Hello,

We run rooms where people steer robot arms by hand to record training data, and we repair the arms ourselves. We need a new desktop robot arm with seven powered axes, a parallel gripper and a camera at the wrist. The arm that the operator holds will be a separate order. We fit out 300 stations a year, so this has to be a cheap product.

From the shoulder to the middle of the grip it should reach at least 380 mm, and it should sweep 160° of table. It handles objects of up to 200 g: for 5 s at full stretch, and for minutes on end within 180 mm of the shoulder. The gripper must pick up anything from a playing card to a 45 mm box, and close with 30 N. The camera must see the fingertips. People will bump into it, and that mustn't break it.

Our bench tops are 18 to 30 mm thick and may not be drilled. Technicians carry arms between benches, so keep the whole thing, with whatever holds it down, under 1.7 kg. Each bench has a 12 V, 48 W adapter with a 5.5 x 2.1 mm plug, a PC with a USB-C lead, and a powered USB hub. We stock the camera: a USB module on a 32 mm square board, with holes on a 28 mm square and an M12 lens. The rooms are dry, at 15 to 30 °C.

A technician should be able to change any drive with hand keys, without soldering, and we want as few kinds of spares as possible.

Your workshop prints plastic parts in filament and assembles by hand. Please stay with that: there is no money for moulds, and you have no machine tools.

Regards

**Design reasoning**

**What the shoulder has to hold**

The stretched arm sets the drives, so I start there. Each link has to hold a drive and clear the next joint. That gives 93 mm from shoulder to first elbow, 54 to the second elbow, 132 to the wrist and 157 to the middle of the grip: 436 mm in line, against the 380 asked.

I estimate the six links beyond the shoulder at 110, 90, 100, 75, 90 and 160 g. Mass times distance adds up to about 0.15 kg m, or 1.5 N m. The payload adds 0.2 x 9.81 x 0.436 = 0.86 N m, so the shoulder needs 2.3 N m. The same sum gives 1.55 N m at the first elbow, 1.2 at the second and 0.5 at the wrist. The forearm roll also sees up to 0.5 N m when the wrist is bent. The base axis is vertical and carries no weight as torque.

Stepper motors with belts would be too heavy to ride on the links. Plain hobby servos don't report their position, which the recordings need. I choose a 12 V serial bus servo of about 55 g, with encoder and controller inside, rated at 1 N m and stalling at 2.9. A bigger one at the shoulder would hold longer, but it would be a second kind of spare. A balance spring would suit only some elbow positions. So all eight drives are equal, and the shoulder and both elbows work above their rating when stretched out with the payload, the shoulder even when empty. That can't go on for minutes, and whether it holds for seconds has to be tested.

**Where to put seven axes**

A roll axis in the upper arm would copy the human arm. But a roll joint hangs on one 19.2 mm disc and the servo's own small bearings, and near the shoulder that disc would carry about 2 N m of bending. I use a third parallel pitch axis instead: base, shoulder, two elbows, forearm roll, wrist pitch, wrist roll. The first roll disc then sits 83 mm beyond the second elbow and carries about 0.7 N m.

At every pitch joint a printed fork takes a drive disc on one side and an idler disc on the other. No separate bearings are needed. The cheeks are 3.6 mm thick and 23 high beside the disc. If the drive-side cheek takes the full stall torque alone, it has 2900 / (3.6 x 23² / 6) = 9 MPa. Its three M3 screws sit at 0° and ±90° on a 7 mm radius, so they share unevenly, and the worst carries about 165 N.

The base works the same way, turned upright. The turret is a C that grips the base servo's discs from below and above. Over their 36.8 mm, 2.3 N m becomes a couple of 63 N, where a turntable on one disc would bend the output shaft. The price is the swing: at 90° the turret's wall lies 0.5 mm beside the servo's tower, so the base turns 90° each way.

A ballasted foot of this length, 61 mm, would need about 7 kg to stop the arm tipping. Two bought C-clamps weigh 640 g. Their 50 mm opening, less the 10 mm foot and the swivel, takes benches up to 34 mm.

**Printing the links**

There are 21 printed designs and 24 printed pieces in each arm. At 300 arms a year no mould would pay, even if there were money for one. All are PLA, which is stiff, cheap and prints true. It softens at about 55 °C, so the controller folds the arm when any servo reports 50 °C.

Forks are printed with the layers along their cheeks. The servo pockets are 25.1 x 32.4 mm for a 24.7 x 32 case. Four pointed ribs, 0.2 mm high, centre the case and crush where a print comes out narrow.

**Closing on a card and on a box**

Pivoting fingers would tilt as they open, and a parallel linkage would need many pins. I use one printed pinion between two racks, with each jaw hooked over two rails. The pinion has 16 teeth of module 1.5. The jaws travel 25.5 mm each and open 51 mm at the tips. The sliders stand back 1.5 mm and the fingers toe in by 1°, so the tips meet first.

At 1 N m each rack gets 1000 / 12 / 2 = 42 N. I estimate 32 N between the fingers after friction, with PTFE grease. If one rack takes all 83 N at a tooth's tip, the tooth root has about 29 MPa. At stall torque that would be 84 MPa, and the tooth would break. The torque limit set in the servo is therefore part of the gripper's strength.

The camera stands on a stalk behind the jaws and looks down 25°. The tips lie about 15° below the lens axis, and the line of sight passes about 6 mm above the jaws. A bump can push with 2.9 N m / 71 mm = 41 N before the wrist servo gives way. The stalk is printed solid on its side, so that its layers run from foot to tray. I estimate 25 MPa in it.

**Leads, assembly and repair**

The servo shafts aren't hollow, so the leads must pass outside the joints. A closed channel in the links would have to pass a 9.8 x 3.8 mm plug. Instead the flat three-wire leads lie on the links' sides, in printed clips, most of them under screwed covers, and loop out at each joint. The wrist roll has a free loop of 95 mm, of which its full travel takes 88. One chain carries power and data from a bought driver board in the back of the base.

Assembly runs outward from the base: servo, discs, next link, screws. Wrist and gripper are built aside. The jaws slide on first, and the pinion then goes in from the front and keeps them on. Covers and camera follow, and the driver board, the clamps and the stop switch come last. Two hex keys, 1.5 and 2 mm, fit every screw.

The base servo and both roll servos are reached through the next servo's pocket, so that servo must come out first. I accept this because it keeps the joints short. The gripper servo's front screws lie behind the pinion, which must come off before them.

**Against the brief**

- Reach 380 mm: met, 436.
- Sweep 160°: met, 180.
- 200 g for 5 s at full stretch: to be tested. The shoulder needs 2.3 of its 2.9 N m. The chain draws about 3.5 A, inside the adapter's 4 A but above the plugs' 3 A, so the controller allows it for 10 s only. That still overloads the plugs: their maker must clear it, or the shoulder servo needs its own feed from the driver board.
- 200 g for minutes at 180 mm: to be tested. I estimate that the drives stay within their rating out to about 200 mm.
- Card to 45 mm box: met for the opening, 0 to 51 mm at the tips. Missed for a card that lies flat, because it is wider than the jaws open. The fingertips need thin nails that get under its edge, and their shape and wear have to be tried out.
- 30 N grip: to be tested. The estimate is 32 N, and after 2 s the servo drops to 0.7 N m to stay cool, which leaves about 22 N. The buyer has to say whether 30 N must last; if so, the gripper servo needs cooling.
- Camera sees the tips: met with any lens that sees more than 15° below its axis and, for the open jaws, 15° to each side. I have to ask for the stocked lens's field.
- Survives a bump: missed at the jaws, whose teeth can't take a stalled drive, and to be tested on the camera. The pinion must therefore slip on its drive above the grip's 1 N m and before a tooth breaks; that torque has to be found by test, and the gripper may grow longer. A slip shifts the opening that the servo reports, so after a bump the controller must close the empty jaws to find their zero again.
- Benches of 18 to 30 mm, undrilled: met.
- Under 1.7 kg: not shown. I estimate 1.61 kg with the clamps and the stop switch, which weighs 140 g with its lead. The slipping pinion, the nails and any brakes come on top, so a complete arm has to be weighed, and lighter clamps found if it is over.
- Adapter, USB-C and stocked camera: met, with a 5.5 x 2.1 mm socket, a 4 A limit in the controller, a USB-C port, and a seat for the 32 mm board with holes on 28 mm.
- 15 to 30 °C: to be tested in long sessions, because PLA leaves little room above a warm servo.
- Any drive changed with hand keys, without soldering: met, with the detour named above. All eight drives are one spare.
- Cheap: not costed. Eight equal small servos and no tooling point that way, but bought parts, printing hours and assembly for 300 arms a year have to be added up before release.

Without a stop button, only pulling the power plug would stop the drives. So a bought latching stop switch sits in the 12 V lead: the adapter plugs into its box, and 1 m of lead lets it lie within the operator's reach and outside the arm's. The model shows it near the base with its lead coiled, where the arm can hit it. In use it must lie more than 450 mm from the base axis, because the fingertips reach that far. When it is released, the controller keeps the drives off until the operator starts them again. There are no brakes, and without power only gear friction holds the arm up. How fast the stretched, loaded arm then sinks has to be measured, and if it can hurt a hand, the shoulder and both elbows need light pin brakes with a hand release, which must keep the arm under 1.7 kg and inside the adapter's 4 A.

The model below still lacks the slipping pinion and the nails, and I won't release it until it has both.

design.py (build123d, millimetres) builds the pieces and their assembly, and ends with product, the parts list, where each made piece names the folder of its shop programs. Its other words: bodies: what moves as one, the first standing still; joins: how the copies of a body hold; joints: a tree, each at 0 in the pose drawn; couples: gears, screws, belts and cables; cables: drawn only; order: each copy with the way it comes from, and how far; show: about six seconds of the product at work; stands: false if it is held, hung or bolted down; mounted: what a wall, door or bench holds; carries: the load of its use; yearly: how many are made in a year; spec: the ratings, loads, sizes and flows of such a product; drives: what moves each axis; tools: tool points with their payload. Part 1 of 2:

FILE: design.py
"""Follower: a printed desktop arm with seven axes, a parallel gripper and a wrist camera.

Each link has its origin on its own axis, x along the link, y to the robot's left and z up when the link points forward.
A servo has its origin in its middle plane, z along the output and x toward its tail.
"""
import math

from build123d import *


SIDES = (1, -1)
ADD, CUT, KEEP = Mode.ADD, Mode.SUBTRACT, Mode.INTERSECT
FAR = 120  # a cut that runs right through

# ---- Axes
BASE_SERVO_Z = 32.4
SHOULDER_X, SHOULDER_Z = 2, 95
UPPER_ARM_L = 93
ELBOW_X, ELBOW_Z = 37, -39
FOREARM_SERVO_X, FOREARM_L = 65, 132
WRIST_SERVO_X, GRIPPER_SERVO_X, TOOL_X = 39.6, 86, 157
# the rest pose, each angle from the middle of its axis' range, and the travel to each side of that middle
REST = {"base": 0, "shoulder": 90, "elbow 1": 24.5, "elbow 2": -100, "forearm roll": 2.5, "wrist pitch": -43.5, "wrist roll": 0}
TRAVEL = {"base": 90, "shoulder": 92, "elbow 1": 100, "elbow 2": 100, "forearm roll": 165, "wrist pitch": 90, "wrist roll": 170}
JAW_OPEN, JAW_STROKE = 21, 25.5

# ---- Bus servo, STS3215 pattern
SERVO_HEAD, SERVO_TAIL, SERVO_W = 10.2, 35, 24.7
SERVO_FACE, SERVO_STEP, SERVO_RIB = 16, 14.5, 17.5  # half heights: screw faces, output end, raised middle
SERVO_STEP_X, SERVO_CORNER, SERVO_TAIL_R = 5.5, 2.5, 1.5
SERVO_RIB_W, SERVO_RIB_X, SERVO_BACK_RIB_X = 14, (11, 34), (18, 34)
SERVO_SEAMS, SEAM = (9, -4), 0.3
SERVO_HOLE_Y, SERVO_HOLE_NEAR, SERVO_HOLE_DRIVE, SERVO_HOLE_BACK, SERVO_HOLE_DEPTH = 10.25, 8.3, 29, 32.75, 6
SHAFT_D, SHAFT_END, COLLAR_D, COLLAR_Z, SHAFT_PLAY = 6, 4, 10, (8, 11), 0.05
SPLINE_D, SPLINE_ROOT, SPLINE_TEETH, SPLINE_Z = 5.9, 5.4, 25, (14.7, 17.4)  # 25T servo spline
IDLER_PIN_Z, HUB_D = 18, 9
DISC_D, DISC_Z, DISC_CIRCLE = 19.2, 18.4, 14
PORT_X, PORT_Y, PORT_DEPTH = 14, 5.2, 7
PLUG_W, PLUG_T, PLUG_L, PLUG_PITCH, PLUG_KEY, PLUG_GRIP = 9.8, 3.8, 7.5, 2.5, 0.8, 0.03  # Molex 5264 three-way housing

# ---- Screws and their holes
M3_D, M3_HEAD, M3_HEAD_H, M3_KEY, M3_CLEAR, M3_BORE = 3, 5.7, 1.65, 2, 3.2, 6.2
M2_D, M2_HEAD, M2_KEY, M2_CLEAR, M2_BORE, M2_PILOT = 2, 3.8, 1.5, 2.4, 4.4, 1.6
M25_D, M25_HEAD, M25_KEY, M25_CLEAR, M25_PILOT = 2.5, 4.5, 2, 2.8, 2
SERVO_SEAT = 18  # where the servo screws' heads bear
DEEP_SEAT = 24  # where the M3 x 8 screws bear, from the servo's middle

# ---- What the links share
FIT, ROOM, LEAD_IN = 0.2, 0.2, 0.6  # a side in the servo pockets; round what mustn't touch; at mouths
POCKET_Y, POCKET_Z, MOUTH_Z = SERVO_W / 2 + FIT, SERVO_FACE + FIT, 14.2
CRUSH_FOOT, CRUSH_Z = 1, 12  # pointed crush ribs on a pocket's sides, one FIT high, that take up the printer's scatter
LAND_FOOT, LAND_TOP = 2, 1.2  # flat lands, one FIT high, that the servo screws clamp
LINK_Y, LINK_Z = 22, 15.6  # half width and half depth
BRIDGE_X, BRIDGE_Z, BRIDGE_FULL = 17.5, 11, 21
CHEEK = [(-4, 10.5), (-3, 11.5), (12, 11.5), (BRIDGE_FULL, LINK_Z)]
GROOVE_DEPTH = 1.8  # for the disc's centre screw
DISC_ROOM, SHAFT_SLOT = 20.2, 7
PORT_WINDOW_X, PORT_WINDOW_Y = (10.8, 19), 10.6
EAR_T, EAR_TOP, EAR_Y, EAR_FOOT_Y, EAR_FOOT_Z, GUSSET_Y = 4, 36, MOUTH_Z, 18.5, -12, 15
FRONT_GUSSET = [(EAR_TOP, SERVO_FACE + EAR_T), (EAR_TOP, SERVO_FACE), (LINK_Z, 7), (LINK_Z, SERVO_FACE + EAR_T)]
REAR_GUSSET_Z = -5
POST_D, POST_Y, POST_PILOT, POST_EDGE = 5, 27.8, 7.8, 0.3
CLIP_L, CLIP_T, CLIP_W, CLIP_SLOT = 4, 1.4, 4.8, 1.5  # a hook that keeps a bus lead in its lane, and that the cover shuts
SNAP_REACH, SNAP_T, SNAP_BEAD = 4, 1.2, 0.4  # the one clip without a cover has a longer, thinner finger that snaps over its lead

# ---- Covers
CREST_Y, CREST_Z, COVER_WALL, COVER_LIP = 31.4, 4, 1.6, 0.6
BOSS_D, BOSS_Y, COVER_SEAT = 7.4, 27, 29.4
BOSS_SLOT = 0.8  # a cover's second seat and screw hole are so much longer than wide
UPPER_COVER = [(0.5, 8.5), (3.5, LINK_Z), (56, LINK_Z), (66, 14), (74, 11)]
UPPER_COVER_END = (66.5, 75)  # at the crest and at the skirt
UPPER_POSTS = (13.5, 61.5)
TABS_X, TAB_W, TAB_L, TAB_T = (24, 49), 4, 2.5, 1.2
FOREARM_COVER = [(8.5, 4), (9, 10), (21, LINK_Z), (83, LINK_Z), (85, 10)]
FOREARM_POSTS = (14, 67.5)
WRIST_COVER = [(8.5, 9.5), (16, 9.5), (23, LINK_Z), (54, LINK_Z), (56, 11), (56, -LINK_Z), (17, -LINK_Z), (8.5, -12)]
WRIST_POSTS = (14, 39.5)
ELBOW_TOP, ELBOW_CORNER = -21, (0.9, 0.55)  # the corner facet, as shares of the half depth
ELBOW_COVER_MOUTH = [(15, -LINK_Z), (11.5, -9), (11.5, 5), (9.5, LINK_Z)]
ELBOW_POSTS = [(15.6, 0), (ELBOW_X, -7)]
GRIPPER_COVER_MOUTH, GRIPPER_POST = [(69.5, 17), (65, 8)], 85.5
TIE_X, TIE_W, TIE_T, TIE_HEAD = 71, 2.5, 1, (4, 4, 4.5)  # takes the pull of the camera's lead
HOOD_AT, HOOD_R, HOOD_L = (65, 21, 11), (7, 3.5), 17

# ---- Base
FOOT_H, FOOT_EDGE, FOOT_HOLE, FOOT_HOLE_AT = 10, 2.2, 4.5, (7.5, 48.5)
SWING_D, SWING_Z = 68, 9.4  # a relief in the feet, 1 under the turret
TOWER_Y, TOWER_FRONT, TOWER_BACK = 18.5, -14, -45.6
FOOT = [(TOWER_FRONT, 12), (14.5, 42), (15, 51.5), (9.5, 56), (-43, 48.5), (TOWER_BACK, 46)]
PEDESTAL = [(TOWER_FRONT, 7), (-22, TOWER_Y), (TOWER_BACK, TOWER_Y)]
TOWER_PLAN = [(-6.5, MOUTH_Z), (-13.5, TOWER_Y), (TOWER_BACK, TOWER_Y)]
TOWER_SIDE = [(-6.5, 22.5), (-6.5, 45), (-22, 51.5), (-23.5, 51.5), (-23.5, 55.5), (TOWER_BACK, 59), (TOWER_BACK, BASE_SERVO_Z - SERVO_FACE), (-23.5, BASE_SERVO_Z - SERVO_FACE)]
LEAD_RAMP, LEAD_RAMP_Y = [(-22, 51.6), (-28, 51.6), (-35, 59), (-22, 59)], 7.4  # takes the leads under the turret's swing
BOARD_L, BOARD_W, BOARD_T, BOARD_HOLES = 42, 33, 1.6, (37, 28)
BOARD_X, BOARD_Z, BAY_FLOOR, STANDOFF_D, BOARD_PILOT = -39.5, 31.5, -37, 4.6, 7.2
JACK_AT, JACK_SIZE, JACK_BORE, JACK_PIN = (-9, -5), (9, 9, 11), 5.7, 2  # for a 5.5 x 2.1 plug
USB_AT, USB_SIZE, USB_MOUTH, USB_WINDOW = (-9, 6.5), (8.9, 3.2, 9.5), (8.3, 2.6), (13, 7)  # USB-C
SOCKET_X, SOCKET_SIZE = 9, (8.5, 11.4, 5.4)
CHIPS = [(1.5, -7, 5, 4, 1.5), (1.5, 1, 3, 3, 1), (2, 8, 5, 5, 2.5), (11, -10.5, 5, 2.5, 4), (-17, 0, 3, 6, 2)]  # x, y, length, width, height
LID_X, LID_CREST, LID_Z, LID_SEAT = -51, 11, (2, 59), -49
LID_SCREW_Y, LID_SCREW_Z, LID_TAB, LID_TAB_Y = 8.4, (6, 55.8), 1.6, 7

# ---- Turret
TURRET_FLOOR, TURRET_SIDE_TOP, TURRET_IN, TURRET_HUB_R, TURRET_ARM_Y = BASE_SERVO_Z - LINK_Y, 76, 19, 11.5, 13
TURRET_PLAN = [(27, 17), (21, LINK_Y), (-11.5, LINK_Y), (-13.5, SERVO_FACE + 2)]
TURRET_SIDE = [(27, TURRET_FLOOR), (27, 59.5), (21, 67), (13, TURRET_SIDE_TOP), (-8, TURRET_SIDE_TOP), (-13.5, 70), (-13.5, 60),
               (-10, 58.5), (4.5, 55.5), (TURRET_IN, 54), (TURRET_IN, TURRET_FLOOR)]
TURRET_BLEND = [(11, 12), (TURRET_IN, 21)]  # from the lower arm into the front wall
TURRET_WALL_X, TURRET_WALL_TOP, TURRET_BACK_TOP, TURRET_DECK = (-13.5, 16.7), 88, 77.5, 62
TURRET_RIB, TURRET_RIBS_Y, TURRET_RIB_T = [(16, 64), (23, 64), (TURRET_WALL_X[1], 86), (16, 86)], (4.5, 14.8), 2.4
GROOVE_W, GROOVE_PITCH, GROOVE_X, GROOVE_TOP = 3, 10.2, 24, 64.5

# ---- Upper arm, elbow link, forearms, wrist
UPPER_SIDE = [(BRIDGE_X, BRIDGE_Z), (BRIDGE_FULL, LINK_Z), (58, LINK_Z), (74, MOUTH_Z)]
UPPER_WINDOW = (23, 54, 12)  # from, to, half depth
ELBOW_SIDE = [(BRIDGE_X, BRIDGE_Z), (BRIDGE_FULL, LINK_Z), (38.5, LINK_Z), (ELBOW_X + LINK_Z, 7), (ELBOW_X + LINK_Z, ELBOW_TOP),
              (ELBOW_X - LINK_Z, ELBOW_TOP), (ELBOW_X - LINK_Z, -LINK_Z), (BRIDGE_FULL, -LINK_Z), (BRIDGE_X, -BRIDGE_Z)]
ELBOW_WINDOW = [(22, -1), (48.5, -1), (48.5, 4.5), (37.5, 11.5), (22, 11.5)]
FOREARM_WINDOW, TROUGH_X, FOREARM_EAR_BACK = (23, 43, 12), 23, -25
SIDE_RELIEF_Y, SIDE_RELIEF_Z, RELIEF_WEB = 16, 12, 4  # pockets under the covers
FRONT_X, FRONT_Y, FRONT_Z = (86.5, 114.5), 17, 15
FRONT_PLATE = [(FRONT_Y, *FRONT_X, FRONT_Z, 4), (20, 90, FRONT_X[1], 14, 3.5), (22.5, 93, 113, 13, 3)]  # bevelled, eight-sided: y, from, to, half depth, corner
FRONT_LIP = [(107, FRONT_Z), (121, MOUTH_Z)]

# ---- Gripper
BODY_X, BODY_Y, BODY_Z = 62, 20, 17
FRAME_FACE, FRAME_Z, FRAME_IN, FRAME_Y = 108.4, 22.2, 18, 37.5
FRAME_PLAN = [(97.5, 14), (104.5, FRAME_Y), (FRAME_FACE, FRAME_Y)]
LIP_X, LIP_Z, NOSE_X, NOSE_Z, SLIDE = (113, 118), 25, 120, 20, 0.25
LEAD_CHANNEL = (72, 82)  # under the left cover's skirt
FRAME_SEAT = 20  # where the two front servo screws bear
MODULE, PINION_TEETH, PRESSURE, BACKLASH = 1.5, 16, 20, 0.3
ADDENDUM, DEDENDUM, ROOT_R = 0.8 * MODULE, MODULE, 0.4  # stub teeth with rounded roots
PITCH_R = MODULE * PINION_TEETH / 2
PINION_X = (GRIPPER_SERVO_X + DISC_Z, 108.8, 116)  # hub, teeth, face
RACK_X, RACK_END, RACK_TIP = (PINION_X[1], 118), -36, PITCH_R - ADDENDUM
RACK_GAPS, RACK_FLANGE = range(-2, 7), 2  # from this gap on, a flange closes the teeth in front
RACK_GUSSET = 1.6  # where the rack meets the slider
GUIDE_X, GUIDE_Z, GUIDE_L = RACK_X[1] + ROOM, 16.5, 32  # a lip on each rail in front of its rack's tail
HEADS_R = (DISC_CIRCLE + M3_HEAD) / 2 + 0.5
JAW_IN, JAW_W, FINGER_T, SHOE_T = 1.5, 13.6, 3.1, 3.8  # the slider stands back from the fingertip, so that the tips meet first
JAW_BACK, JAW_RELIEF, JAW_RELIEF_Z, JAW_ROOT, JAW_TIP = 116.5, 118.8, -7, 125, 169.5
SHOE = [(RACK_X[0], 22.5), (RACK_X[0], 24), (112, 32.7), (123, 32.7), (JAW_ROOT, 28)]
SHOE_WEB_Z = 27.5
FINGER = [(JAW_ROOT, 24), (JAW_TIP, 9.5)]
TIP_NOTCH = (0.8, 4)
RIB_R, RIB_H, RIB_PITCH, RIB_COUNT = 1.1, 0.7, 2.4, 11
TOE_IN = (JAW_IN - RIB_H) / (JAW_TIP - RIB_R - JAW_ROOT)  # 1 degree, which the play and the grip take up
WEB_ROOT_Z, WEB_TIP, WEB_T, ROOT_BLEND = 18.5, (166, 6), 2, 8

# ---- Camera
STALK_FOOT_X, STALK_FOOT_Y, STALK_FOOT_Z, STALK_SCREW = (75.5, 90.5), 11.3, (15.8, 18.8), (87.3, 6.5)
TOE_L, TOE_Z, HEEL_L, TOE_PLAY = 3, (12.5, 14.7), 4, 0.3  # hooks the foot under a lip of the gripper body
STALK = [(STALK_FOOT_Z[1], STALK_FOOT_X[0], 77, 84.5, 10.8), (21.5, 73.5, 77.2, 81.5, 10.3), (27, 70, 74.8, 77.5, 10.2), (46, 63.5, 66.3, 69, 18.5)]  # z, keel, back, front, half width
KEEL_Y = 4  # half the flat of the faceted keel down the blade's back
TRAY_AT, TRAY_TILT = (78.3, 0, 70.8), 25
TRAY_TOP, TRAY_FOOT, TRAY_Y, TRAY_T, TRAY_FLOOR = 22, -24.5, 20, 4.8, 2
TRAY_BLEND, TRAY_BLEND_Y = [(-20, 0), (-23.5, 0.6), (-26.5, 2.1), (-28, 3.5), (-26, 0)], 17
LENS_OPENING, LUG_OPENING = 21, (29, 8)
PLATE_GAP, PLATE_T, PLATE_FOOT = 0.8, 3, -22.5
CAMERA_W, CAMERA_HOLES, CAMERA_Z, CAMERA_POST = 32, 28, -TRAY_T - PLATE_GAP, 5.5
CAMERA_CHIPS = [(1, 0, 7, 7, 1.2), (10, -4, 4, 5, 1.6), (1, 9, 3.2, 2.5, 1), (-5, -9, 3, 3, 1.2)]  # x, y, length, width, height
PLATE_SEAT, PLATE_RELIEF, VENT, VENT_PITCH, VENTS = CAMERA_Z - PLATE_T, 2, (18, 2), 4.5, 4
HOLDER_D, HOLDER_Z, LUG = 15, 2, (24, 4, -0.5)
LENS_THREAD, LENS_FOOT = 12, -3  # M12 x 0.5 S-mount
LENS = [(8, HOLDER_Z), (8, 8.5), (6, 8.5), (6, 10.5), (9.2, 10.5), (9.2, 15), (8.6, 15.4), (7.8, 15.4), (7.8, 14.9), (6.8, 14.9), (6.2, 14.4)]  # M12 lens and lock ring: radius, height
GLASS_D, GLASS_RISE, FLUTES, FLUTE_D = 9, 1, 12, 1.6
CAMERA_PLUG_X, CAMERA_PLUG = -13.5, (4, 8, 7)
USB_SHELL, USB_GRIP, USB_HANGS = (12, 12, 4.5), (28, 16, 8), (-56, -62, -16)  # USB-A, over the bench's edge

# ---- Bench clamp, 50 opening
CLAMP_Y, BENCH_T, CLAMP_OPENING = 43.5, 25, 50
CLAMP_PAD, CLAMP_THROAT, CLAMP_FLANGE, CLAMP_WEB, CLAMP_RIB_D = (-36, -9, 18, 5), -72, (16, 4.5), 4, 8.5
CLAMP_NOSE, CLAMP_CROWN, CLAMP_BACK = (-12, 15), (-68, 35), -96
CLAMP_KNEE_T, CLAMP_POCKET_ENDS, CLAMP_EDGE = 8, ((-64, 23.6, 15), (-84.1, 8, 16)), 1.2  # the pockets' round ends: x, z, diameter
SPINDLE_X, SPINDLE_D, SPINDLE_L, CLAMP_BOSS = -22, 10, 66, (20, 20)
SWIVEL, SPINDLE_HEAD, TOMMY = (20, 5), (14, 12), (5, 60)

# ---- Leads
WIRE_D, CAMERA_LEAD_D, LANE_Y, LANE_Z = 1.3, 3.6, 24.8, 6.1
# x, side and lane of the clips under the covers
LANE_CLIPS = {"upper arm": [(UPPER_POSTS[0], 1, -1)], "elbow link": [(ELBOW_POSTS[0][0], 1, -1)],
              "rear forearm": [(FOREARM_POSTS[0], 1, -1), (FOREARM_POSTS[1], -1, 1)], "wrist": [(WRIST_POSTS[1], 1, 1)]}
CHANNEL_CLIP = (sum(LEAD_CHANNEL) / 2, SIDE_RELIEF_Y, -14.5)
EAR_CLIP = (GRIPPER_SERVO_X - SERVO_FACE - EAR_T, (PORT_WINDOW_Y + GUSSET_Y) / 2, -20.8)  # keeps the last loop ahead of the wrist
BIGHT_R, BIGHT_Y, BIGHT_Z = 5.8, 23.3, 8.6  # spare length under a cover
SLEEVE = [(50.5, 0, 81.5), (52, -1.5, 85.5), (54.5, -4, 91.5)]  # on the camera's lead: start, step, end
COIL_AT, COIL_R, COIL_TURNS, COIL_PITCH = (-31, -78), 16, 4, 3.9  # the camera lead's spare 400 on the bench

# ---- Stop switch, loose on the bench; drawn near the base with its lead coiled, but used more than 450 from the base axis, outside the arm's reach
STOP_AT, STOP_BOX, STOP_SOCKET_Z = (0, 205), (68, 68, 52), 14
STOP_BUTTON = [(14, 0), (14, 12), (20, 15), (20, 26), (16, 30)]  # radius, height above the box
POWER_GRIP, POWER_BARREL = (10, 16), (5.5, 9)  # diameter, length
STOP_LEAD_D, STOP_COIL = 4, ((-20, 110), 20, 6, 4.4)  # the spare 750 of its lead: centre, radius, turns, pitch


# ======================================================================== features
def both_sides(half):
    """An outline that is symmetric about its first axis."""
    return [*half, *((u, -v) for u, v in reversed(half))]


def prism(plane, outline, start, end, mode=ADD):
    with BuildSketch(plane.offset(min(start, end))) as sketch:
        Polygon(*outline, align=None)
    extrude(sketch.sketch, amount=abs(end - start), dir=plane.z_dir, mode=mode)


def side(outline, y0, y1, mode=ADD):
    """An outline in x and z, extruded from y0 to y1."""
    prism(Plane.XZ, outline, -y0, -y1, mode)


def plan(outline, z0, z1, mode=ADD):
    """An outline in x and y, extruded from z0 to z1."""
    prism(Plane.XY, outline, z0, z1, mode)


def across(outline, x0, x1, mode=ADD):
    """An outline in y and z, extruded from x0 to x1."""
    prism(Plane.YZ, outline, x0, x1, mode)


def block(x0, x1, y0, y1, z0, z1, mode=ADD, on=Plane.XY):
    prism(on, [(x0, y0), (x1, y0), (x1, y1), (x0, y1)], z0, z1, mode)


def rounds(plane, spots, d, start, end, mode=CUT):
    """Holes or bosses of one diameter."""
    with BuildSketch(plane.offset(min(start, end))) as sketch:
        with Locations(*spots):
            Circle(d / 2)
    extrude(sketch.sketch, amount=abs(end - start), dir=plane.z_dir, mode=mode)


def side_rounds(spots, d, y0, y1, mode=CUT):
    rounds(Plane.XZ, spots, d, -y0, -y1, mode)


def turned(outline, mode=ADD):
    """An outline in radius and z, revolved about z."""
    with BuildSketch(Plane.XZ) as sketch:
        Polygon(*outline, align=None)
    revolve(sketch.sketch, Axis.Z, mode=mode)


def face(plane, outline):
    return plane * Face(Wire.make_polygon([(u, v, 0) for u, v in outline]))


def polar(radius, degrees):
    return radius * math.cos(math.radians(degrees)), radius * math.sin(math.radians(degrees))


CENTRE = [(0, 0)]
DISC_HOLES = [polar(DISC_CIRCLE / 2, a) for a in (0, 90, 270, 180)]
FORK_HOLES = DISC_HOLES[:3]
ROLL_HOLES = [polar(DISC_CIRCLE / 2, a) for a in (45, 135, 225, 315)]
SPLINE = [polar((SPLINE_ROOT if k % 2 else SPLINE_D) / 2, 180 * k / SPLINE_TEETH) for k in range(2 * SPLINE_TEETH)]
BOARD_SPOTS = [(i * BOARD_HOLES[0] / 2, j * BOARD_HOLES[1] / 2) for i in SIDES for j in SIDES]
CAMERA_SPOTS = [(i * CAMERA_HOLES / 2, j * CAMERA_HOLES / 2) for i in SIDES for j in SIDES]
LID_SPOTS = [(s * LID_SCREW_Y, z) for s in SIDES for z in LID_SCREW_Z]
STALK_SPOTS = [(STALK_SCREW[0], s * STALK_SCREW[1]) for s in SIDES]

# each servo in the link that holds it
SERVO_1 = Plane((0, 0, BASE_SERVO_Z), x_dir=(-1, 0, 0), z_dir=(0, 0, -1))
SERVO_2 = Plane((SHOULDER_X, 0, SHOULDER_Z), x_dir=(0, 0, -1), z_dir=(0, -1, 0))
SERVO_3 = Plane((UPPER_ARM_L, 0, 0), x_dir=(-1, 0, 0), z_dir=(0, -1, 0))
SERVO_4 = Plane((ELBOW_X, 0, ELBOW_Z), x_dir=(0, 0, 1), z_dir=(0, -1, 0))
SERVO_5 = Plane((FOREARM_SERVO_X, 0, 0), x_dir=(0, 0, 1), z_dir=(1, 0, 0))
SERVO_6 = Plane((FOREARM_L, 0, 0), x_dir=(-1, 0, 0), z_dir=(0, 1, 0))
SERVO_7 = Plane((WRIST_SERVO_X, 0, 0), x_dir=(0, 0, 1), z_dir=(1, 0, 0))
SERVO_8 = Plane((GRIPPER_SERVO_X, 0, 0), x_dir=(0, 0, -1), z_dir=(1, 0, 0))
BOARD = Plane((BOARD_X, 0, BOARD_Z), x_dir=(0, 0, 1), z_dir=(-1, 0, 0))
TRAY = Plane(TRAY_AT, x_dir=(polar(1, TRAY_TILT)[1], 0, polar(1, TRAY_TILT)[0]), z_dir=(polar(1, TRAY_TILT)[0], 0, -polar(1, TRAY_TILT)[1]))


def beside(servo):
    """The plane along a servo's tail and output, with its normal across the servo."""
    return Plane(servo.origin, x_dir=servo.x_dir, z_dir=-servo.y_dir)


def athwart(servo):
    """The plane across a servo and along its output, with its normal toward the tail."""
    return Plane(servo.origin, x_dir=servo.y_dir, z_dir=servo.x_dir)


def servo_spots(x):
    return [(x, s * SERVO_HOLE_Y) for s in SIDES]


def servo_screw_holes(servo, way, x, seat=SERVO_SEAT, out=40):
    rounds(servo, servo_spots(x), M2_CLEAR, way * SERVO_STEP, way * seat)
    rounds(servo, servo_spots(x), M2_BORE, way * seat, way * out)


def servo_pocket(servo, x0, x1):
    """A 25.1 x 32.4 pocket for the 24.7 x 32 case: four crush ribs centre its sides, and four lands lie under the screws in its faces.
    A channel takes the raised middle of each face."""
    rib = [(-CRUSH_FOOT / 2, 0), (0, FIT), (CRUSH_FOOT / 2, 0)]
    land = [(-LAND_FOOT / 2, 0), (-LAND_TOP / 2, FIT), (LAND_TOP / 2, FIT), (LAND_FOOT / 2, 0)]
    quarter = [*((POCKET_Y - h, CRUSH_Z + u) for u, h in rib), (POCKET_Y, POCKET_Z), *((SERVO_HOLE_Y - u, POCKET_Z - h) for u, h in land)]
    prism(athwart(servo), both_sides([*quarter, *((-y, z) for y, z in reversed(quarter))]), x0, x1, CUT)
    block(max(x0, SERVO_RIB_X[0] - ROOM) if x1 > SERVO_TAIL else x0, x1, -SERVO_RIB_W / 2 - ROOM, SERVO_RIB_W / 2 + ROOM, -SERVO_RIB - ROOM, SERVO_RIB + ROOM, CUT, servo)


def pocket_mouth(servo, x, way, sides=1):
    """A lead-in round the pocket and onto its ribs, where it opens at x; with sides = 0, on the two faces only."""
    mouth = [face(athwart(servo).offset(x + way * step), both_sides([(s * (POCKET_Y + sides * step), POCKET_Z + step) for s in SIDES])) for step in (-2 * FIT, LEAD_IN)]
    loft(mouth, ruled=True, mode=CUT)


def tail_socket(servo, mouth, faces=None):
    """Takes a servo tail first, up to a stop, with two screws in each face; the walls on those may begin further in."""
    servo_pocket(servo, -SERVO_HEAD - 2, SERVO_TAIL)
    pocket_mouth(servo, mouth + LEAD_IN, -1)
    if faces:
        pocket_mouth(servo, faces + LEAD_IN, -1, 0)
    servo_screw_holes(servo, 1, SERVO_HOLE_DRIVE)
    servo_screw_holes(servo, -1, SERVO_HOLE_BACK)


def rear_ears(servo, foot, back):
    """Two ears behind a standing servo, on gussets that leave its ports free."""
    for s in SIDES:
        block(PORT_WINDOW_X[1], EAR_TOP, s * (SERVO_RIB_W / 2 + ROOM), s * GUSSET_Y, -SERVO_FACE - EAR_T, -SERVO_FACE, ADD, servo)
        gusset = [(EAR_TOP, -SERVO_FACE - EAR_T), (EAR_TOP, -SERVO_FACE + 1), (foot, REAR_GUSSET_Z), (foot, back)]
        prism(beside(servo), gusset, s * PORT_WINDOW_Y, s * GUSSET_Y)


def front_ears(servo):
    """The wall and two ears in front of a standing servo; its shaft passes between them."""
    wall = both_sides([(EAR_FOOT_Z, EAR_FOOT_Y), (LINK_Z, EAR_FOOT_Y), (EAR_TOP, EAR_Y)])
    prism(servo, wall, SERVO_FACE, SERVO_FACE + EAR_T)
    for s in SIDES:
        prism(beside(servo), FRONT_GUSSET, s * POCKET_Y, s * EAR_Y)
    block(0, EAR_TOP, -SHAFT_SLOT / 2, SHAFT_SLOT / 2, 0, SERVO_FACE + EAR_T, CUT, servo)


def head_socket(servo, window):
    """Takes a servo output end first, without its disc, down to a stop."""
    servo_pocket(servo, -SERVO_HEAD, EAR_TOP + 2)
    pocket_mouth(servo, EAR_TOP - LEAD_IN, 1)
    block(-SHAFT_SLOT / 2, EAR_TOP, -SHAFT_SLOT / 2, SHAFT_SLOT / 2, -IDLER_PIN_Z - ROOM, SERVO_RIB + ROOM, CUT, servo)
    rounds(servo, CENTRE, DISC_ROOM, 0, SERVO_FACE + 10)
    block(*PORT_WINDOW_X, -PORT_WINDOW_Y, PORT_WINDOW_Y, window, 0, CUT, servo)
    servo_screw_holes(servo, -1, SERVO_HOLE_BACK)


def fork():
    """Two cheeks that spring over a servo's discs and take three screws each."""
    for s in SIDES:
        side(both_sides(CHEEK), s * DISC_Z, s * LINK_Y)
        tip = CHEEK[0][0]
        plan([(tip, s * DISC_Z), (tip + LEAD_IN, s * DISC_Z), (tip, s * (DISC_Z + LEAD_IN))], -LINK_Z, LINK_Z, CUT)
    side_rounds(FORK_HOLES, M3_CLEAR, -LINK_Y, LINK_Y)
    side_rounds(CENTRE, M3_BORE, -DISC_Z - GROOVE_DEPTH, DISC_Z + GROOVE_DEPTH)
    block(CHEEK[0][0], 0, -DISC_Z - GROOVE_DEPTH, DISC_Z + GROOVE_DEPTH, -M3_BORE / 2, M3_BORE / 2, CUT)


def roll_boss(servo, wall, pocket):
    """The boss that sits on a roll servo's disc; its four screws go in from the next servo's pocket."""
    rounds(servo, CENTRE, DISC_D, DISC_Z, wall - servo.origin.X, ADD)
    rounds(servo, CENTRE, M3_BORE, DISC_Z, DISC_Z + GROOVE_DEPTH)
    rounds(servo, ROLL_HOLES, M3_CLEAR, DISC_Z, DEEP_SEAT)
    rounds(servo, ROLL_HOLES, M3_BORE, DEEP_SEAT, pocket - servo.origin.X)


def posts(spots, foot=LINK_Y):
    """Posts that locate a cover on each side and take its screws."""
    with BuildPart() as post:
        turned([(0, foot), (POST_D / 2, foot), (POST_D / 2, POST_Y - POST_EDGE), (POST_D / 2 - POST_EDGE, POST_Y), (0, POST_Y)], ADD)
    for s in SIDES:
        add([Plane((x, 0, z), z_dir=(0, s, 0)) * post.part for x, z in spots])
        side_rounds(spots, M2_PILOT, s * (POST_Y - POST_PILOT), s * POST_Y)


def lead_clip(foot, out, mouth, snaps=False):
    """A finger that keeps a flat lead on the wall at foot; the lead is laid in sideways. One that snaps is longer, ends in a bead and lies in the layers."""
    half, top = CLIP_W / 2, CLIP_SLOT + (SNAP_T if snaps else CLIP_T)
    end = [(half + SNAP_REACH, CLIP_SLOT), (half + SNAP_REACH + SNAP_BEAD, CLIP_SLOT - SNAP_BEAD)] if snaps else [(half, CLIP_SLOT)]
    tip, lip = (v + LEAD_IN for v in end[-1])
    finger = [(-half - CLIP_T, 0), (-half, 0), (-half, CLIP_SLOT), *end, (tip, lip), (tip, top), (-half - CLIP_T, top)]
    prism(Plane(foot, x_dir=mouth, z_dir=Vector(mouth).cross(Vector(out))), finger, -CLIP_L / 2, CLIP_L / 2)


def lane_clips(link):
    for x, y, z in LANE_CLIPS[link]:
        lead_clip((x, y * LINK_Y, z * LANE_Z), (0, y, 0), (0, 0, z))


def on_axis(xs):
    return [(x, 0) for x in xs]


def window(x0, x1, z, corner=3):
    return both_sides([(x0, z - corner), (x0 + corner, z), (x1 - corner, z), (x1, z - corner)])


def side_reliefs(servo, post, skin=LINK_Y):
    """Pockets in the walls beside a standing servo, on each side of the cover's post."""
    x = servo.origin.X
    for s in SIDES:
        for x0, x1 in ((x - SERVO_FACE + 1, post - RELIEF_WEB), (post + RELIEF_WEB, x + SERVO_FACE - RELIEF_WEB)):
            side(window(x0, x1, SIDE_RELIEF_Z, 2), s * SIDE_RELIEF_Y, s * skin, CUT)


def cover_section(skirt, depth, wall=0):
    """A cover's faceted section in y and z; with a wall, the room under it."""
    slope = (CREST_Y - skirt - COVER_LIP) / (depth - CREST_Z)
    if not wall:
        return both_sides([(skirt, depth), (skirt + COVER_LIP, depth), (CREST_Y, CREST_Z)])
    drop = wall * math.hypot(1, slope)
    return both_sides([(skirt, depth - (drop - COVER_LIP) / slope), (CREST_Y - wall, CREST_Z - (drop - wall) / slope)])


def cover_shell(outline, skirt=LINK_Y, depth=LINK_Z):
    across(cover_section(skirt, depth), -FAR, FAR)
    across(cover_section(skirt, depth, COVER_WALL), -FAR, FAR, CUT)
    side(outline, 0, FAR, KEEP)


def cover_bosses(spots):
    """The first boss locates a cover on its post; a second is slotted toward the first, and only keeps the cover from turning."""
    (x0, z0), *others = spots
    for d, y0, y1, mode in ((BOSS_D, BOSS_Y, CREST_Y - COVER_WALL / 2, ADD), (POST_D + ROOM, BOSS_Y, POST_Y, CUT), (M2_CLEAR, POST_Y, COVER_SEAT, CUT)):
        with BuildSketch(Plane.XZ.offset(-y1)) as sketch:
            with Locations((x0, z0)):
                Circle(d / 2)
            for x, z in others:
                with Locations((x, z)):
                    SlotOverall(d + BOSS_SLOT, d, rotation=math.degrees(math.atan2(z - z0, x - x0)))
        extrude(sketch.sketch, amount=y1 - y0, dir=Plane.XZ.z_dir, mode=mode)
    side_rounds(spots, M2_BORE, COVER_SEAT, CREST_Y)


def tabs(s, gap=0, mode=ADD):
    """The tabs on both skirts of an upper arm cover; with a gap, their notches in the link."""
    for x in TABS_X:
        for t in SIDES:
            block(x - TAB_W / 2 - gap, x + TAB_W / 2 + gap, s * (LINK_Y - TAB_L - gap), s * LINK_Y, t * (LINK_Z - TAB_T - gap), t * LINK_Z, mode)


def rail(gap=0):
    """The upper rail's section in x and z: a wall, a lip for the jaws' hooks and the nose that they slide on."""
    foot = LIP_X[0] - gap * math.tan(math.radians(22.5))  # the lip's back lies at 45 degrees
    front = LIP_X[1] + 2 * gap  # printed on supports, so nothing bears on it
    return [(FRAME_FACE, FRAME_IN - gap), (FRAME_FACE, FRAME_Z + gap), (foot, FRAME_Z + gap), (foot + LIP_Z - FRAME_Z, LIP_Z + gap),
            (front, LIP_Z + gap), (front, NOSE_Z + gap), (NOSE_X + gap, NOSE_Z + gap), (NOSE_X + gap, FRAME_IN - gap)]


def flipped(outline, s):
    return [(u, s * v) for u, v in outline]


# ======================================================================== printed pieces
def make_base():
    with BuildPart() as base:
        plan(both_sides(TOWER_PLAN), 0, FAR)
        side(TOWER_SIDE, -FAR, FAR, KEEP)
        with BuildPart() as feet:
            plan(both_sides(FOOT), 0, FOOT_H)
            rim = feet.edges().group_by(Axis.Z)[-1]
            chamfer([e for e in rim if abs(e.center().Y) > TOWER_Y], FOOT_EDGE)
            rounds(Plane.XY, CENTRE, SWING_D, SWING_Z, FOOT_H)
        plan(both_sides(PEDESTAL), 0, BASE_SERVO_Z - SERVO_FACE + 6)
        rounds(Plane.XY, both_sides([FOOT_HOLE_AT]), FOOT_HOLE, 0, FOOT_H)
        tail_socket(SERVO_1, -TOWER_PLAN[0][0], -TOWER_SIDE[3][0])
        block(TOWER_SIDE[3][0], 0, -POCKET_Y, POCKET_Y, BASE_SERVO_Z, FAR, CUT)  # open over the servo's ports
        side(LEAD_RAMP, -LEAD_RAMP_Y, LEAD_RAMP_Y, CUT)
        # the driver board's bay, its standoffs and the way out for the first lead
        floor = BOARD_X - BAY_FLOOR
        block(-BOARD_L / 2 - ROOM, BOARD_L / 2 + ROOM, -BOARD_W / 2 - ROOM, BOARD_W / 2 + ROOM, floor, FAR, CUT, BOARD)
        rounds(BOARD, BOARD_SPOTS, STANDOFF_D + 1, floor, 0, ADD)
        rounds(BOARD, BOARD_SPOTS, M25_PILOT, -BOARD_PILOT, 0)
        block(0, FAR, -PLUG_W / 2 - ROOM, PLUG_W / 2 + ROOM, BOARD_T, FAR, CUT, BOARD)
        rounds(Plane.YZ, LID_SPOTS, M2_PILOT, TOWER_BACK, TOWER_BACK + 5.5)
    return base.part


def make_driver_lid():
    inside = BOARD_L / 2 - LID_TAB
    with BuildPart() as lid:
        plan(both_sides([(TOWER_BACK, TOWER_Y), (TOWER_BACK - COVER_LIP, TOWER_Y), (LID_X, LID_CREST)]), *LID_Z)
        plan(both_sides([(TOWER_BACK, BOARD_W / 2 - 0.5), (LID_X + COVER_WALL, LID_CREST - 0.5)]), BOARD_Z - inside, BOARD_Z + inside, CUT)
        for s in SIDES:  # four tabs that locate it in the bay
            for t in SIDES:
                block(TOWER_BACK, TOWER_BACK + LID_TAB, s * LID_TAB_Y, s * BOARD_W / 2, BOARD_Z + t * inside, BOARD_Z + t * BOARD_L / 2)
        for (x, y), (length, width) in ((JACK_AT, [v + 1 for v in JACK_SIZE[:2]]), (USB_AT, USB_WINDOW)):
            block(x - length / 2, x + length / 2, y - width / 2, y + width / 2, 0, FAR, CUT, BOARD)
        rounds(Plane.YZ, LID_SPOTS, M2_CLEAR, TOWER_BACK, LID_SEAT)
        rounds(Plane.YZ, LID_SPOTS, M2_BORE, LID_SEAT, LID_X)
    return lid.part


def make_turret():
    lower, upper = BASE_SERVO_Z - DISC_Z, BASE_SERVO_Z + DISC_Z
    with BuildPart() as turret:
        plan(both_sides(TURRET_PLAN), 0, FAR)
        side(TURRET_SIDE, -FAR, FAR, KEEP)
        # walls in front of and behind the shoulder servo, and the ribs on the front one
        block(TURRET_WALL_X[0], 0, -SERVO_FACE, SERVO_FACE, TURRET_DECK, TURRET_BACK_TOP)
        block(0, TURRET_WALL_X[1], -SERVO_FACE, SERVO_FACE, TURRET_DECK, TURRET_WALL_TOP)
        for y in TURRET_RIBS_Y:
            for s in SIDES:
                side(TURRET_RIB, s * y - TURRET_RIB_T / 2, s * y + TURRET_RIB_T / 2)
        for k in (-1, 0, 1):
            block(GROOVE_X, FAR, k * GROOVE_PITCH - GROOVE_W / 2, k * GROOVE_PITCH + GROOVE_W / 2, 0, GROOVE_TOP, CUT)
        # the two arms on the base servo's discs
        plan(both_sides([(0, TURRET_HUB_R), *TURRET_BLEND]), TURRET_FLOOR, lower)
        rounds(Plane.XY, CENTRE, 2 * TURRET_HUB_R, TURRET_FLOOR, lower, ADD)
        plan(both_sides([(0, TURRET_HUB_R), (TURRET_IN, TURRET_ARM_Y)]), upper, SHOULDER_Z - SERVO_TAIL)
        rounds(Plane.XY, CENTRE, 2 * TURRET_HUB_R, upper, SHOULDER_Z - SERVO_TAIL, ADD)
        rounds(Plane.XY, FORK_HOLES, M3_CLEAR, 0, lower)
        rounds(Plane.XY, CENTRE, M3_BORE, lower - GROOVE_DEPTH, lower)
        block(-FAR, 0, -M3_BORE / 2, M3_BORE / 2, lower - GROOVE_DEPTH, lower, CUT)
        rounds(Plane.XY, DISC_HOLES, M3_CLEAR, upper, SHOULDER_Z)
        rounds(Plane.XY, DISC_HOLES, M3_BORE, BASE_SERVO_Z + DEEP_SEAT, SHOULDER_Z)
        tail_socket(SERVO_2, SHOULDER_Z - TURRET_WALL_TOP, SHOULDER_Z - TURRET_SIDE_TOP)
    return turret.part


def make_upper_arm():
    with BuildPart() as arm:
        side(both_sides(UPPER_SIDE), -LINK_Y, LINK_Y)
        fork()
        side(window(*UPPER_WINDOW), -LINK_Y, LINK_Y, CUT)
        tail_socket(SERVO_3, UPPER_ARM_L - UPPER_SIDE[-1][0])
        posts(on_axis(UPPER_POSTS))
        lane_clips("upper arm")
        for s in SIDES:
            tabs(s, ROOM, CUT)
    return arm.part


def make_elbow_link():
    with BuildPart() as link:
        side(ELBOW_SIDE, -LINK_Y, LINK_Y)
        fork()
        side(ELBOW_WINDOW, -LINK_Y, LINK_Y, CUT)
        tail_socket(SERVO_4, ELBOW_TOP - ELBOW_Z)
        posts(ELBOW_POSTS)
        lane_clips("elbow link")
    return link.part


def roll_housing(servo, back):
    """A forked link that holds a roll servo standing across it."""
    side(both_sides([(BRIDGE_X, BRIDGE_Z), (BRIDGE_FULL, LINK_Z), (servo.origin.X + SERVO_FACE, LINK_Z)]), -LINK_Y, LINK_Y)
    fork()
    rear_ears(servo, LINK_Z, back)
    front_ears(servo)
    servo_screw_holes(servo, 1, SERVO_HOLE_DRIVE)


def make_rear_forearm():
    with BuildPart() as forearm:
        roll_housing(SERVO_5, FOREARM_EAR_BACK)
        head_socket(SERVO_5, TROUGH_X - FOREARM_SERVO_X)
        side(window(*FOREARM_WINDOW), -LINK_Y, LINK_Y, CUT)
        side_reliefs(SERVO_5, FOREARM_POSTS[1])
        posts(on_axis(FOREARM_POSTS))
        lane_clips("rear forearm")
    return forearm.part


def make_front_forearm():
    with BuildPart() as forearm:
        block(*FRONT_X, -FRONT_Y, FRONT_Y, -FRONT_Z, FRONT_Z)
        for s in SIDES:
            loft([face(Plane.XZ.offset(s * y), window(*outline)) for y, *outline in FRONT_PLATE], ruled=True)
        side(both_sides(FRONT_LIP), -SERVO_FACE, SERVO_FACE)
        tail_socket(SERVO_6, FOREARM_L - FRONT_LIP[-1][0], FOREARM_L - FRONT_X[1])
        roll_boss(SERVO_5, FRONT_X[0], FOREARM_L - SERVO_TAIL)
    return forearm.part


def make_wrist():
    with BuildPart() as wrist:
        roll_housing(SERVO_7, -SERVO_FACE - EAR_T)
        head_socket(SERVO_7, BRIDGE_X - WRIST_SERVO_X)
        side_reliefs(SERVO_7, WRIST_POSTS[1])
        posts(on_axis(WRIST_POSTS))
        lane_clips("wrist")
    return wrist.part


def make_gripper_body():
    with BuildPart() as body:
        block(BODY_X, FRAME_FACE, -BODY_Y, BODY_Y, -BODY_Z, BODY_Z)
        plan(both_sides(FRAME_PLAN), -FRAME_Z, FRAME_Z)
        for s in SIDES:
            side(flipped(rail(), s), -FRAME_Y, FRAME_Y)
            guide = [(GUIDE_X + LEAD_IN, 0), (NOSE_X, 0), (NOSE_X, -GUIDE_L), (GUIDE_X, -GUIDE_L), (GUIDE_X, -LEAD_IN)]
            plan(flipped(guide, s), s * GUIDE_Z, s * FRAME_IN)
        block(FRAME_PLAN[0][0], GRIPPER_SERVO_X + POCKET_Z, -POCKET_Y, POCKET_Y, BODY_Z, FRAME_Z, CUT)
        rear_ears(SERVO_8, BODY_Z, -SERVO_FACE - EAR_T)
        head_socket(SERVO_8, BODY_X - GRIPPER_SERVO_X)
        servo_screw_holes(SERVO_8, 1, SERVO_HOLE_NEAR, FRAME_SEAT, FRAME_FACE - GRIPPER_SERVO_X)
        roll_boss(SERVO_7, BODY_X, GRIPPER_SERVO_X - SERVO_FACE)
        side_reliefs(SERVO_8, GRIPPER_POST, BODY_Y)
        block(*LEAD_CHANNEL, SIDE_RELIEF_Y, BODY_Y, -BODY_Z, 0, CUT)
        lead_clip(CHANNEL_CLIP, (0, 1, 0), (-1, 0, 0))
        lead_clip(EAR_CLIP, (-1, 0, 0), (0, 0, -1), snaps=True)
        posts(on_axis([GRIPPER_POST]), BODY_Y)
        # the seat of the camera stalk, which slides back until its toe is under the lip
        back, width = STALK_FOOT_X[0] - ROOM, STALK_FOOT_Y + ROOM
        block(back, STALK_FOOT_X[1] + TOE_L + ROOM, -width, width, STALK_FOOT_Z[0], BODY_Z, CUT)
        block(back, STALK_FOOT_X[0] + HEEL_L + TOE_L + ROOM, -width, width, TOE_Z[0] - TOE_PLAY, BODY_Z, CUT)
        block(back - TOE_L, back, -width, width, TOE_Z[0] - TOE_PLAY, TOE_Z[1] + TOE_PLAY, CUT)
        rounds(Plane.XY, STALK_SPOTS, M25_PILOT, 0, BODY_Z)
    return body.part


def make_pinion():
    base_r = PITCH_R * math.cos(math.radians(PRESSURE))
    involute = lambda r: math.degrees(math.sqrt(r * r - base_r * base_r) / base_r - math.acos(base_r / r))
    half = lambda r: math.degrees((math.pi * MODULE - BACKLASH) / 4 / PITCH_R) + involute(PITCH_R) - involute(r)
    root, tip, step = PITCH_R - DEDENDUM, PITCH_R + ADDENDUM, 360 / PINION_TEETH
    with BuildPart() as pinion:
        with BuildSketch(Plane.XY.offset(PINION_X[1] - PINION_X[0])) as teeth:
            with BuildLine():
                for a in (k * step for k in range(PINION_TEETH)):
                    for s in SIDES:
                        Line(polar(root, a + s * half(base_r)), polar(base_r, a + s * half(base_r)))
                        ThreePointArc(*(polar(r, a + s * half(r)) for r in (base_r, PITCH_R, tip)))
                    Line(polar(tip, a - half(tip)), polar(tip, a + half(tip)))
                    Line(polar(root, a + half(base_r)), polar(root, a + step - half(base_r)))
            make_face()
            fillet([v for v in teeth.vertices() if math.hypot(v.X, v.Y) < root + ROOT_R], ROOT_R)
        extrude(amount=PINION_X[2] - PINION_X[1], dir=(0, 0, 1))
        hub = PINION_X[1] - PINION_X[0]
        turned([(tip - LEAD_IN, hub), (tip + LEAD_IN, hub), (tip + LEAD_IN, hub + 2 * LEAD_IN)], CUT)  # leads the teeth into the racks
        rounds(Plane.XY, CENTRE, DISC_D, 0, hub, ADD)
        rounds(Plane.XY, CENTRE, M3_BORE, 0, GROOVE_DEPTH)
        rounds(Plane.XY, DISC_HOLES, M3_CLEAR, 0, FAR)
    return pinion.part


def finger_face(x):
    """The y of a finger's inner face."""
    return JAW_IN - TOE_IN * (x - JAW_ROOT)

def make_jaw():
    inner, back = FRAME_IN - SLIDE, JAW_IN + FINGER_T
    flank = lambda z: (math.pi * MODULE + BACKLASH) / 4 - (z - PITCH_R) * math.tan(math.radians(PRESSURE))
    with BuildPart() as jaw:
        # the slider: a plate with two hooked shoes on each rail
        block(JAW_RELIEF, JAW_ROOT, JAW_IN, JAW_W, -SHOE_WEB_Z, SHOE_WEB_Z)
        for s in SIDES:
            shoe = flipped([*SHOE, (JAW_ROOT, inner), (SHOE[0][0], inner)], s)
            side(shoe, JAW_IN, JAW_IN + SHOE_T)
            side(shoe, JAW_W - SHOE_T, JAW_W)
            side(flipped(rail(SLIDE), s), JAW_IN, JAW_W, CUT)
            loft([face(Plane.XZ.offset(-JAW_IN - y), flipped(rail(SLIDE + LEAD_IN - y), s)) for y in (0, LEAD_IN)], ruled=True, mode=CUT)
        block(JAW_RELIEF, NOSE_X + SLIDE, JAW_IN, JAW_W, -FRAME_IN, 2 * SLIDE - GUIDE_Z, CUT)  # passes over the other rack's lip
        block(JAW_BACK, JAW_RELIEF, JAW_IN, JAW_W, JAW_RELIEF_Z, inner)
        heads = [(JAW_BACK, RACK_TIP), (JAW_RELIEF - RACK_GUSSET, RACK_TIP), (JAW_RELIEF, RACK_TIP - RACK_GUSSET), (JAW_RELIEF, JAW_RELIEF_Z), (JAW_BACK, JAW_RELIEF_Z)]
        side(heads, JAW_IN, HEADS_R, CUT)  # passes over the pinion's screws
        # the rack, which passes behind the other jaw; its blank tail runs under the rail's lip, and stops on the pinion just past full opening
        plan([(RACK_X[0], JAW_W), (RACK_X[0], RACK_END), (RACK_X[1] - LEAD_IN, RACK_END), (RACK_X[1], RACK_END + LEAD_IN), (RACK_X[1], JAW_W)], RACK_TIP, inner)
        plan([(RACK_X[1], JAW_IN - RACK_GUSSET), (RACK_X[1] + RACK_GUSSET, JAW_IN), (RACK_X[1], JAW_IN)], RACK_TIP, GUIDE_Z - 2 * SLIDE)
        plan([(JAW_RELIEF, JAW_IN), (NOSE_X + SLIDE, JAW_IN), (JAW_RELIEF, JAW_IN + RACK_GUSSET)], -FRAME_IN, -HEADS_R, CUT)  # room for the other jaw's gusset
        for k in RACK_GAPS:
            with BuildSketch(Plane.YZ.offset(RACK_X[0])) as gap:
                y, low, high = k * math.pi * MODULE - JAW_OPEN, RACK_TIP, PITCH_R + DEDENDUM
                Polygon((y - flank(low), low), (y + flank(low), low), (y + flank(high), high), (y - flank(high), high), align=None)
                fillet(gap.vertices().group_by(Axis.Y)[-1], ROOT_R)
            extrude(amount=(RACK_X[1] if k < RACK_FLANGE else JAW_BACK) - RACK_X[0], dir=(1, 0, 0), mode=CUT)
        # the finger with its ribs, its two webs and the blend at its root
        with BuildPart():
            tip = finger_face(JAW_TIP)
            plan([(JAW_ROOT, JAW_IN), (JAW_TIP, tip), (JAW_TIP, tip + FINGER_T), (JAW_ROOT, back)], -FAR, FAR)
            ribs = [JAW_TIP - RIB_R - k * RIB_PITCH for k in range(RIB_COUNT)]
            rounds(Plane.XY, [(x, finger_face(x) - RIB_H + RIB_R) for x in ribs], 2 * RIB_R, -FAR, FAR, ADD)
            side(both_sides(FINGER), -FAR, FAR, KEEP)
        for s in SIDES:
            root = [(y, s * WEB_ROOT_Z + z) for y, z in both_sides([(back - 2, WEB_T / 2), (JAW_W, WEB_T / 2)])]
            end = [(y, s * WEB_TIP[1] + z) for y, z in both_sides([(back - 2, WEB_T / 2), (finger_face(WEB_TIP[0]) + FINGER_T, WEB_T / 2)])]
            loft([face(Plane.YZ.offset(JAW_ROOT), root), face(Plane.YZ.offset(WEB_TIP[0]), end)], ruled=True)
        with BuildPart():
            block(JAW_ROOT, JAW_ROOT + ROOT_BLEND, JAW_IN, back + ROOT_BLEND, -WEB_ROOT_Z, WEB_ROOT_Z)
            rounds(Plane.XY, [(JAW_ROOT + ROOT_BLEND, back + ROOT_BLEND)], 2 * ROOT_BLEND, -FAR, FAR)
            side(both_sides([(JAW_ROOT, WEB_ROOT_Z), WEB_TIP]), 0, FAR, KEEP)
        block(JAW_TIP - TIP_NOTCH[0], JAW_TIP, -JAW_W, JAW_W, -TIP_NOTCH[1], TIP_NOTCH[1], CUT)
    return jaw.part


def make_camera_stalk():
    with BuildPart() as stalk:
        block(*STALK_FOOT_X, -STALK_FOOT_Y, STALK_FOOT_Y, *STALK_FOOT_Z)
        chamfer(stalk.edges().filter_by(Axis.X).group_by(Axis.Z)[-1], STALK_FOOT_Y - STALK[0][-1])
        back, tip, heel = STALK_FOOT_X[0], STALK_FOOT_X[0] - TOE_L, STALK_FOOT_X[0] + HEEL_L
        side([(heel, STALK_FOOT_Z[0]), (heel, TOE_Z[0]), (tip, TOE_Z[0]), (tip, TOE_Z[1] - LEAD_IN), (tip + LEAD_IN, TOE_Z[1]), (back, TOE_Z[1]), (back, STALK_FOOT_Z[0])],
             -STALK_FOOT_Y, STALK_FOOT_Y)
        tray_end = Plane(TRAY.origin + TRAY.x_dir * TRAY_FOOT, x_dir=TRAY.z_dir, z_dir=TRAY.x_dir)
        sections = [face(Plane.XY.offset(z), both_sides([(keel, KEEL_Y), (back, y), (front, y)])) for z, keel, back, front, y in STALK]
        loft([*sections, face(tray_end, both_sides([(-TRAY_T - SEAM, KEEL_Y), (-TRAY_T, TRAY_Y), (0, TRAY_Y)]))], ruled=True)
        block(TRAY_FOOT, TRAY_TOP, -TRAY_Y, TRAY_Y, -TRAY_T, 0, ADD, TRAY)
        # the blend from the blade into the tray
        prism(Plane(TRAY.origin, x_dir=TRAY.x_dir, z_dir=-TRAY.y_dir), TRAY_BLEND, -TRAY_BLEND_Y, TRAY_BLEND_Y)
        block(0, FAR, -TRAY_Y, TRAY_Y, stalk.vertices().sort_by(Axis.Z)[-1].Z - SEAM, FAR, CUT)  # breaks the tray's top edge
        # a seat that locates the camera's board, and room for the parts on its front
        seat, room, front = CAMERA_W / 2 + ROOM, CAMERA_W / 2 - 1, CAMERA_Z + BOARD_T
        block(-seat, seat, -seat, seat, -TRAY_T, front, CUT, TRAY)
        block(-room, room, -room, room, front, -TRAY_FLOOR, CUT, TRAY)
        rounds(TRAY, CAMERA_SPOTS, CAMERA_POST, front, -TRAY_FLOOR, ADD)
        rounds(TRAY, CAMERA_SPOTS, M2_PILOT, -TRAY_T, 0)
        with BuildSketch(TRAY):
            Circle(LENS_OPENING / 2)
            SlotOverall(*LUG_OPENING)
        extrude(amount=-TRAY_T, mode=CUT)
        rounds(Plane.XY, STALK_SPOTS, M25_CLEAR, *STALK_FOOT_Z)
    return stalk.part


def make_camera_plate():
    room, floor = CAMERA_W / 2 + ROOM, CAMERA_Z - PLATE_RELIEF
    with BuildPart() as plate:
        block(PLATE_FOOT, TRAY_TOP, -TRAY_Y, TRAY_Y, PLATE_SEAT, CAMERA_Z)
        # four bosses bear on the board; the parts on its back stand free and have air
        block(-room, room, -room, room, floor, CAMERA_Z, CUT)
        rounds(Plane.XY, CAMERA_SPOTS, CAMERA_POST, floor, CAMERA_Z, ADD)
        rounds(Plane.XY, CAMERA_SPOTS, M2_CLEAR, -FAR, 0)
        with BuildSketch():
            with GridLocations(VENT_PITCH, 0, VENTS, 1):
                SlotOverall(*VENT, rotation=90)
        extrude(amount=-FAR, mode=CUT)
        length, width = CAMERA_PLUG[0] / 2 + 0.5, CAMERA_PLUG[1] / 2 + 0.5
        block(CAMERA_PLUG_X - length, CAMERA_PLUG_X + length, -width, width, -FAR, 0, CUT)
    return plate.part


def make_upper_arm_cover():
    with BuildPart() as cover:
        cover_shell(both_sides(UPPER_COVER))
        plan([(UPPER_COVER_END[0], CREST_Y), (UPPER_COVER_END[1], LINK_Y), (FAR, LINK_Y), (FAR, CREST_Y)], -FAR, FAR, CUT)
        cover_bosses(on_axis(UPPER_POSTS))
        tabs(1)
    return cover.part


def make_forearm_cover():
    with BuildPart() as cover:
        cover_shell(both_sides(FOREARM_COVER))
        cover_bosses(on_axis(FOREARM_POSTS))
    return cover.part


def make_left_wrist_cover():
    with BuildPart() as cover:
        cover_shell(WRIST_COVER)
        cover_bosses(on_axis(WRIST_POSTS))
    return cover.part


def make_left_elbow_cover():
    def bend(y, h):
        corner = [(ELBOW_X + h, h * (1 - ELBOW_CORNER[1])), (ELBOW_X + h * (1 - ELBOW_CORNER[0]), h)]
        return face(Plane.XZ.offset(-y), [(0, -h), (ELBOW_X - h, -h), (ELBOW_X - h, ELBOW_Z), (ELBOW_X + h, ELBOW_Z), *corner, (0, h)])
    with BuildPart() as cover:
        loft([bend(y, z) for y, z in cover_section(LINK_Y, LINK_Z)[:3]], ruled=True)
        loft([bend(y, z) for y, z in cover_section(LINK_Y, LINK_Z, COVER_WALL)[:2]], ruled=True, mode=CUT)
        side([(ELBOW_COVER_MOUTH[0][0], ELBOW_TOP), *ELBOW_COVER_MOUTH, (FAR, LINK_Z), (FAR, ELBOW_TOP)], 0, FAR, KEEP)
        cover_bosses(ELBOW_POSTS)
    return cover.part


def make_left_gripper_cover():
    (x0, y0), (x1, y1) = FRAME_PLAN[:2]
    hood = Plane(HOOD_AT, z_dir=(1, 0, 0))
    with BuildPart() as cover:
        across(cover_section(BODY_Y, BODY_Z), 0, FAR)
        with Locations(hood):  # a hood over the lead's way in
            Cone(*HOOD_R, HOOD_L, align=(Align.CENTER, Align.CENTER, Align.MIN))
            Cone(*(r - COVER_WALL for r in HOOD_R), HOOD_L, align=(Align.CENTER, Align.CENTER, Align.MIN), mode=CUT)
        across(cover_section(BODY_Y, BODY_Z, COVER_WALL), 0, FAR, CUT)
        side(both_sides([(FAR, FAR), (GRIPPER_COVER_MOUTH[0][0], FAR), *GRIPPER_COVER_MOUTH]), BODY_Y, FAR, KEEP)
        plan([(x0 - ROOM, y0), (x1 - ROOM, y1), (FAR, y1), (FAR, y0)], -FAR, FAR, CUT)
        cover_bosses(on_axis([GRIPPER_POST]))
    return cover.part


def other_hand(part):
    with BuildPart() as mirrored:
        add(part)
        mirror(about=Plane.XZ, mode=Mode.REPLACE)
    return mirrored.part


def make_right_wrist_cover():
    return other_hand(make_left_wrist_cover())


def make_right_elbow_cover():
    return other_hand(make_left_elbow_cover())


def make_right_gripper_cover():
    with BuildPart() as cover:
        add(other_hand(make_left_gripper_cover()))
        for s in SIDES:  # two slots for the cable tie
            near = TIE_X + s * (CAMERA_LEAD_D / 2 - ROOM)
            block(near, near + s * (TIE_T + 2 * ROOM), -CREST_Y, -BOSS_Y, -TIE_W / 2 - ROOM, TIE_W / 2 + ROOM, CUT)
    return cover.part


# ======================================================================== bought pieces
PLUG = [(-PLUG_T / 2, -PLUG_W / 2), (PLUG_T / 2 - PLUG_KEY, -PLUG_W / 2), (PLUG_T / 2, -PLUG_W / 2 + PLUG_KEY),
        (PLUG_T / 2, PLUG_W / 2 - PLUG_KEY), (PLUG_T / 2 - PLUG_KEY, PLUG_W / 2), (-PLUG_T / 2, PLUG_W / 2)]
SOCKET = Plane((SOCKET_X + SOCKET_SIZE[0] / 2 - PORT_DEPTH, 0, BOARD_T + SOCKET_SIZE[2] / 2), x_dir=(0, 0, 1), z_dir=(1, 0, 0))


def port(s):
    """The floor of one of a servo's two bus sockets."""
    return Plane((PORT_X, s * PORT_Y, PORT_DEPTH - SERVO_FACE), x_dir=(1, 0, 0), z_dir=(0, 0, -1))
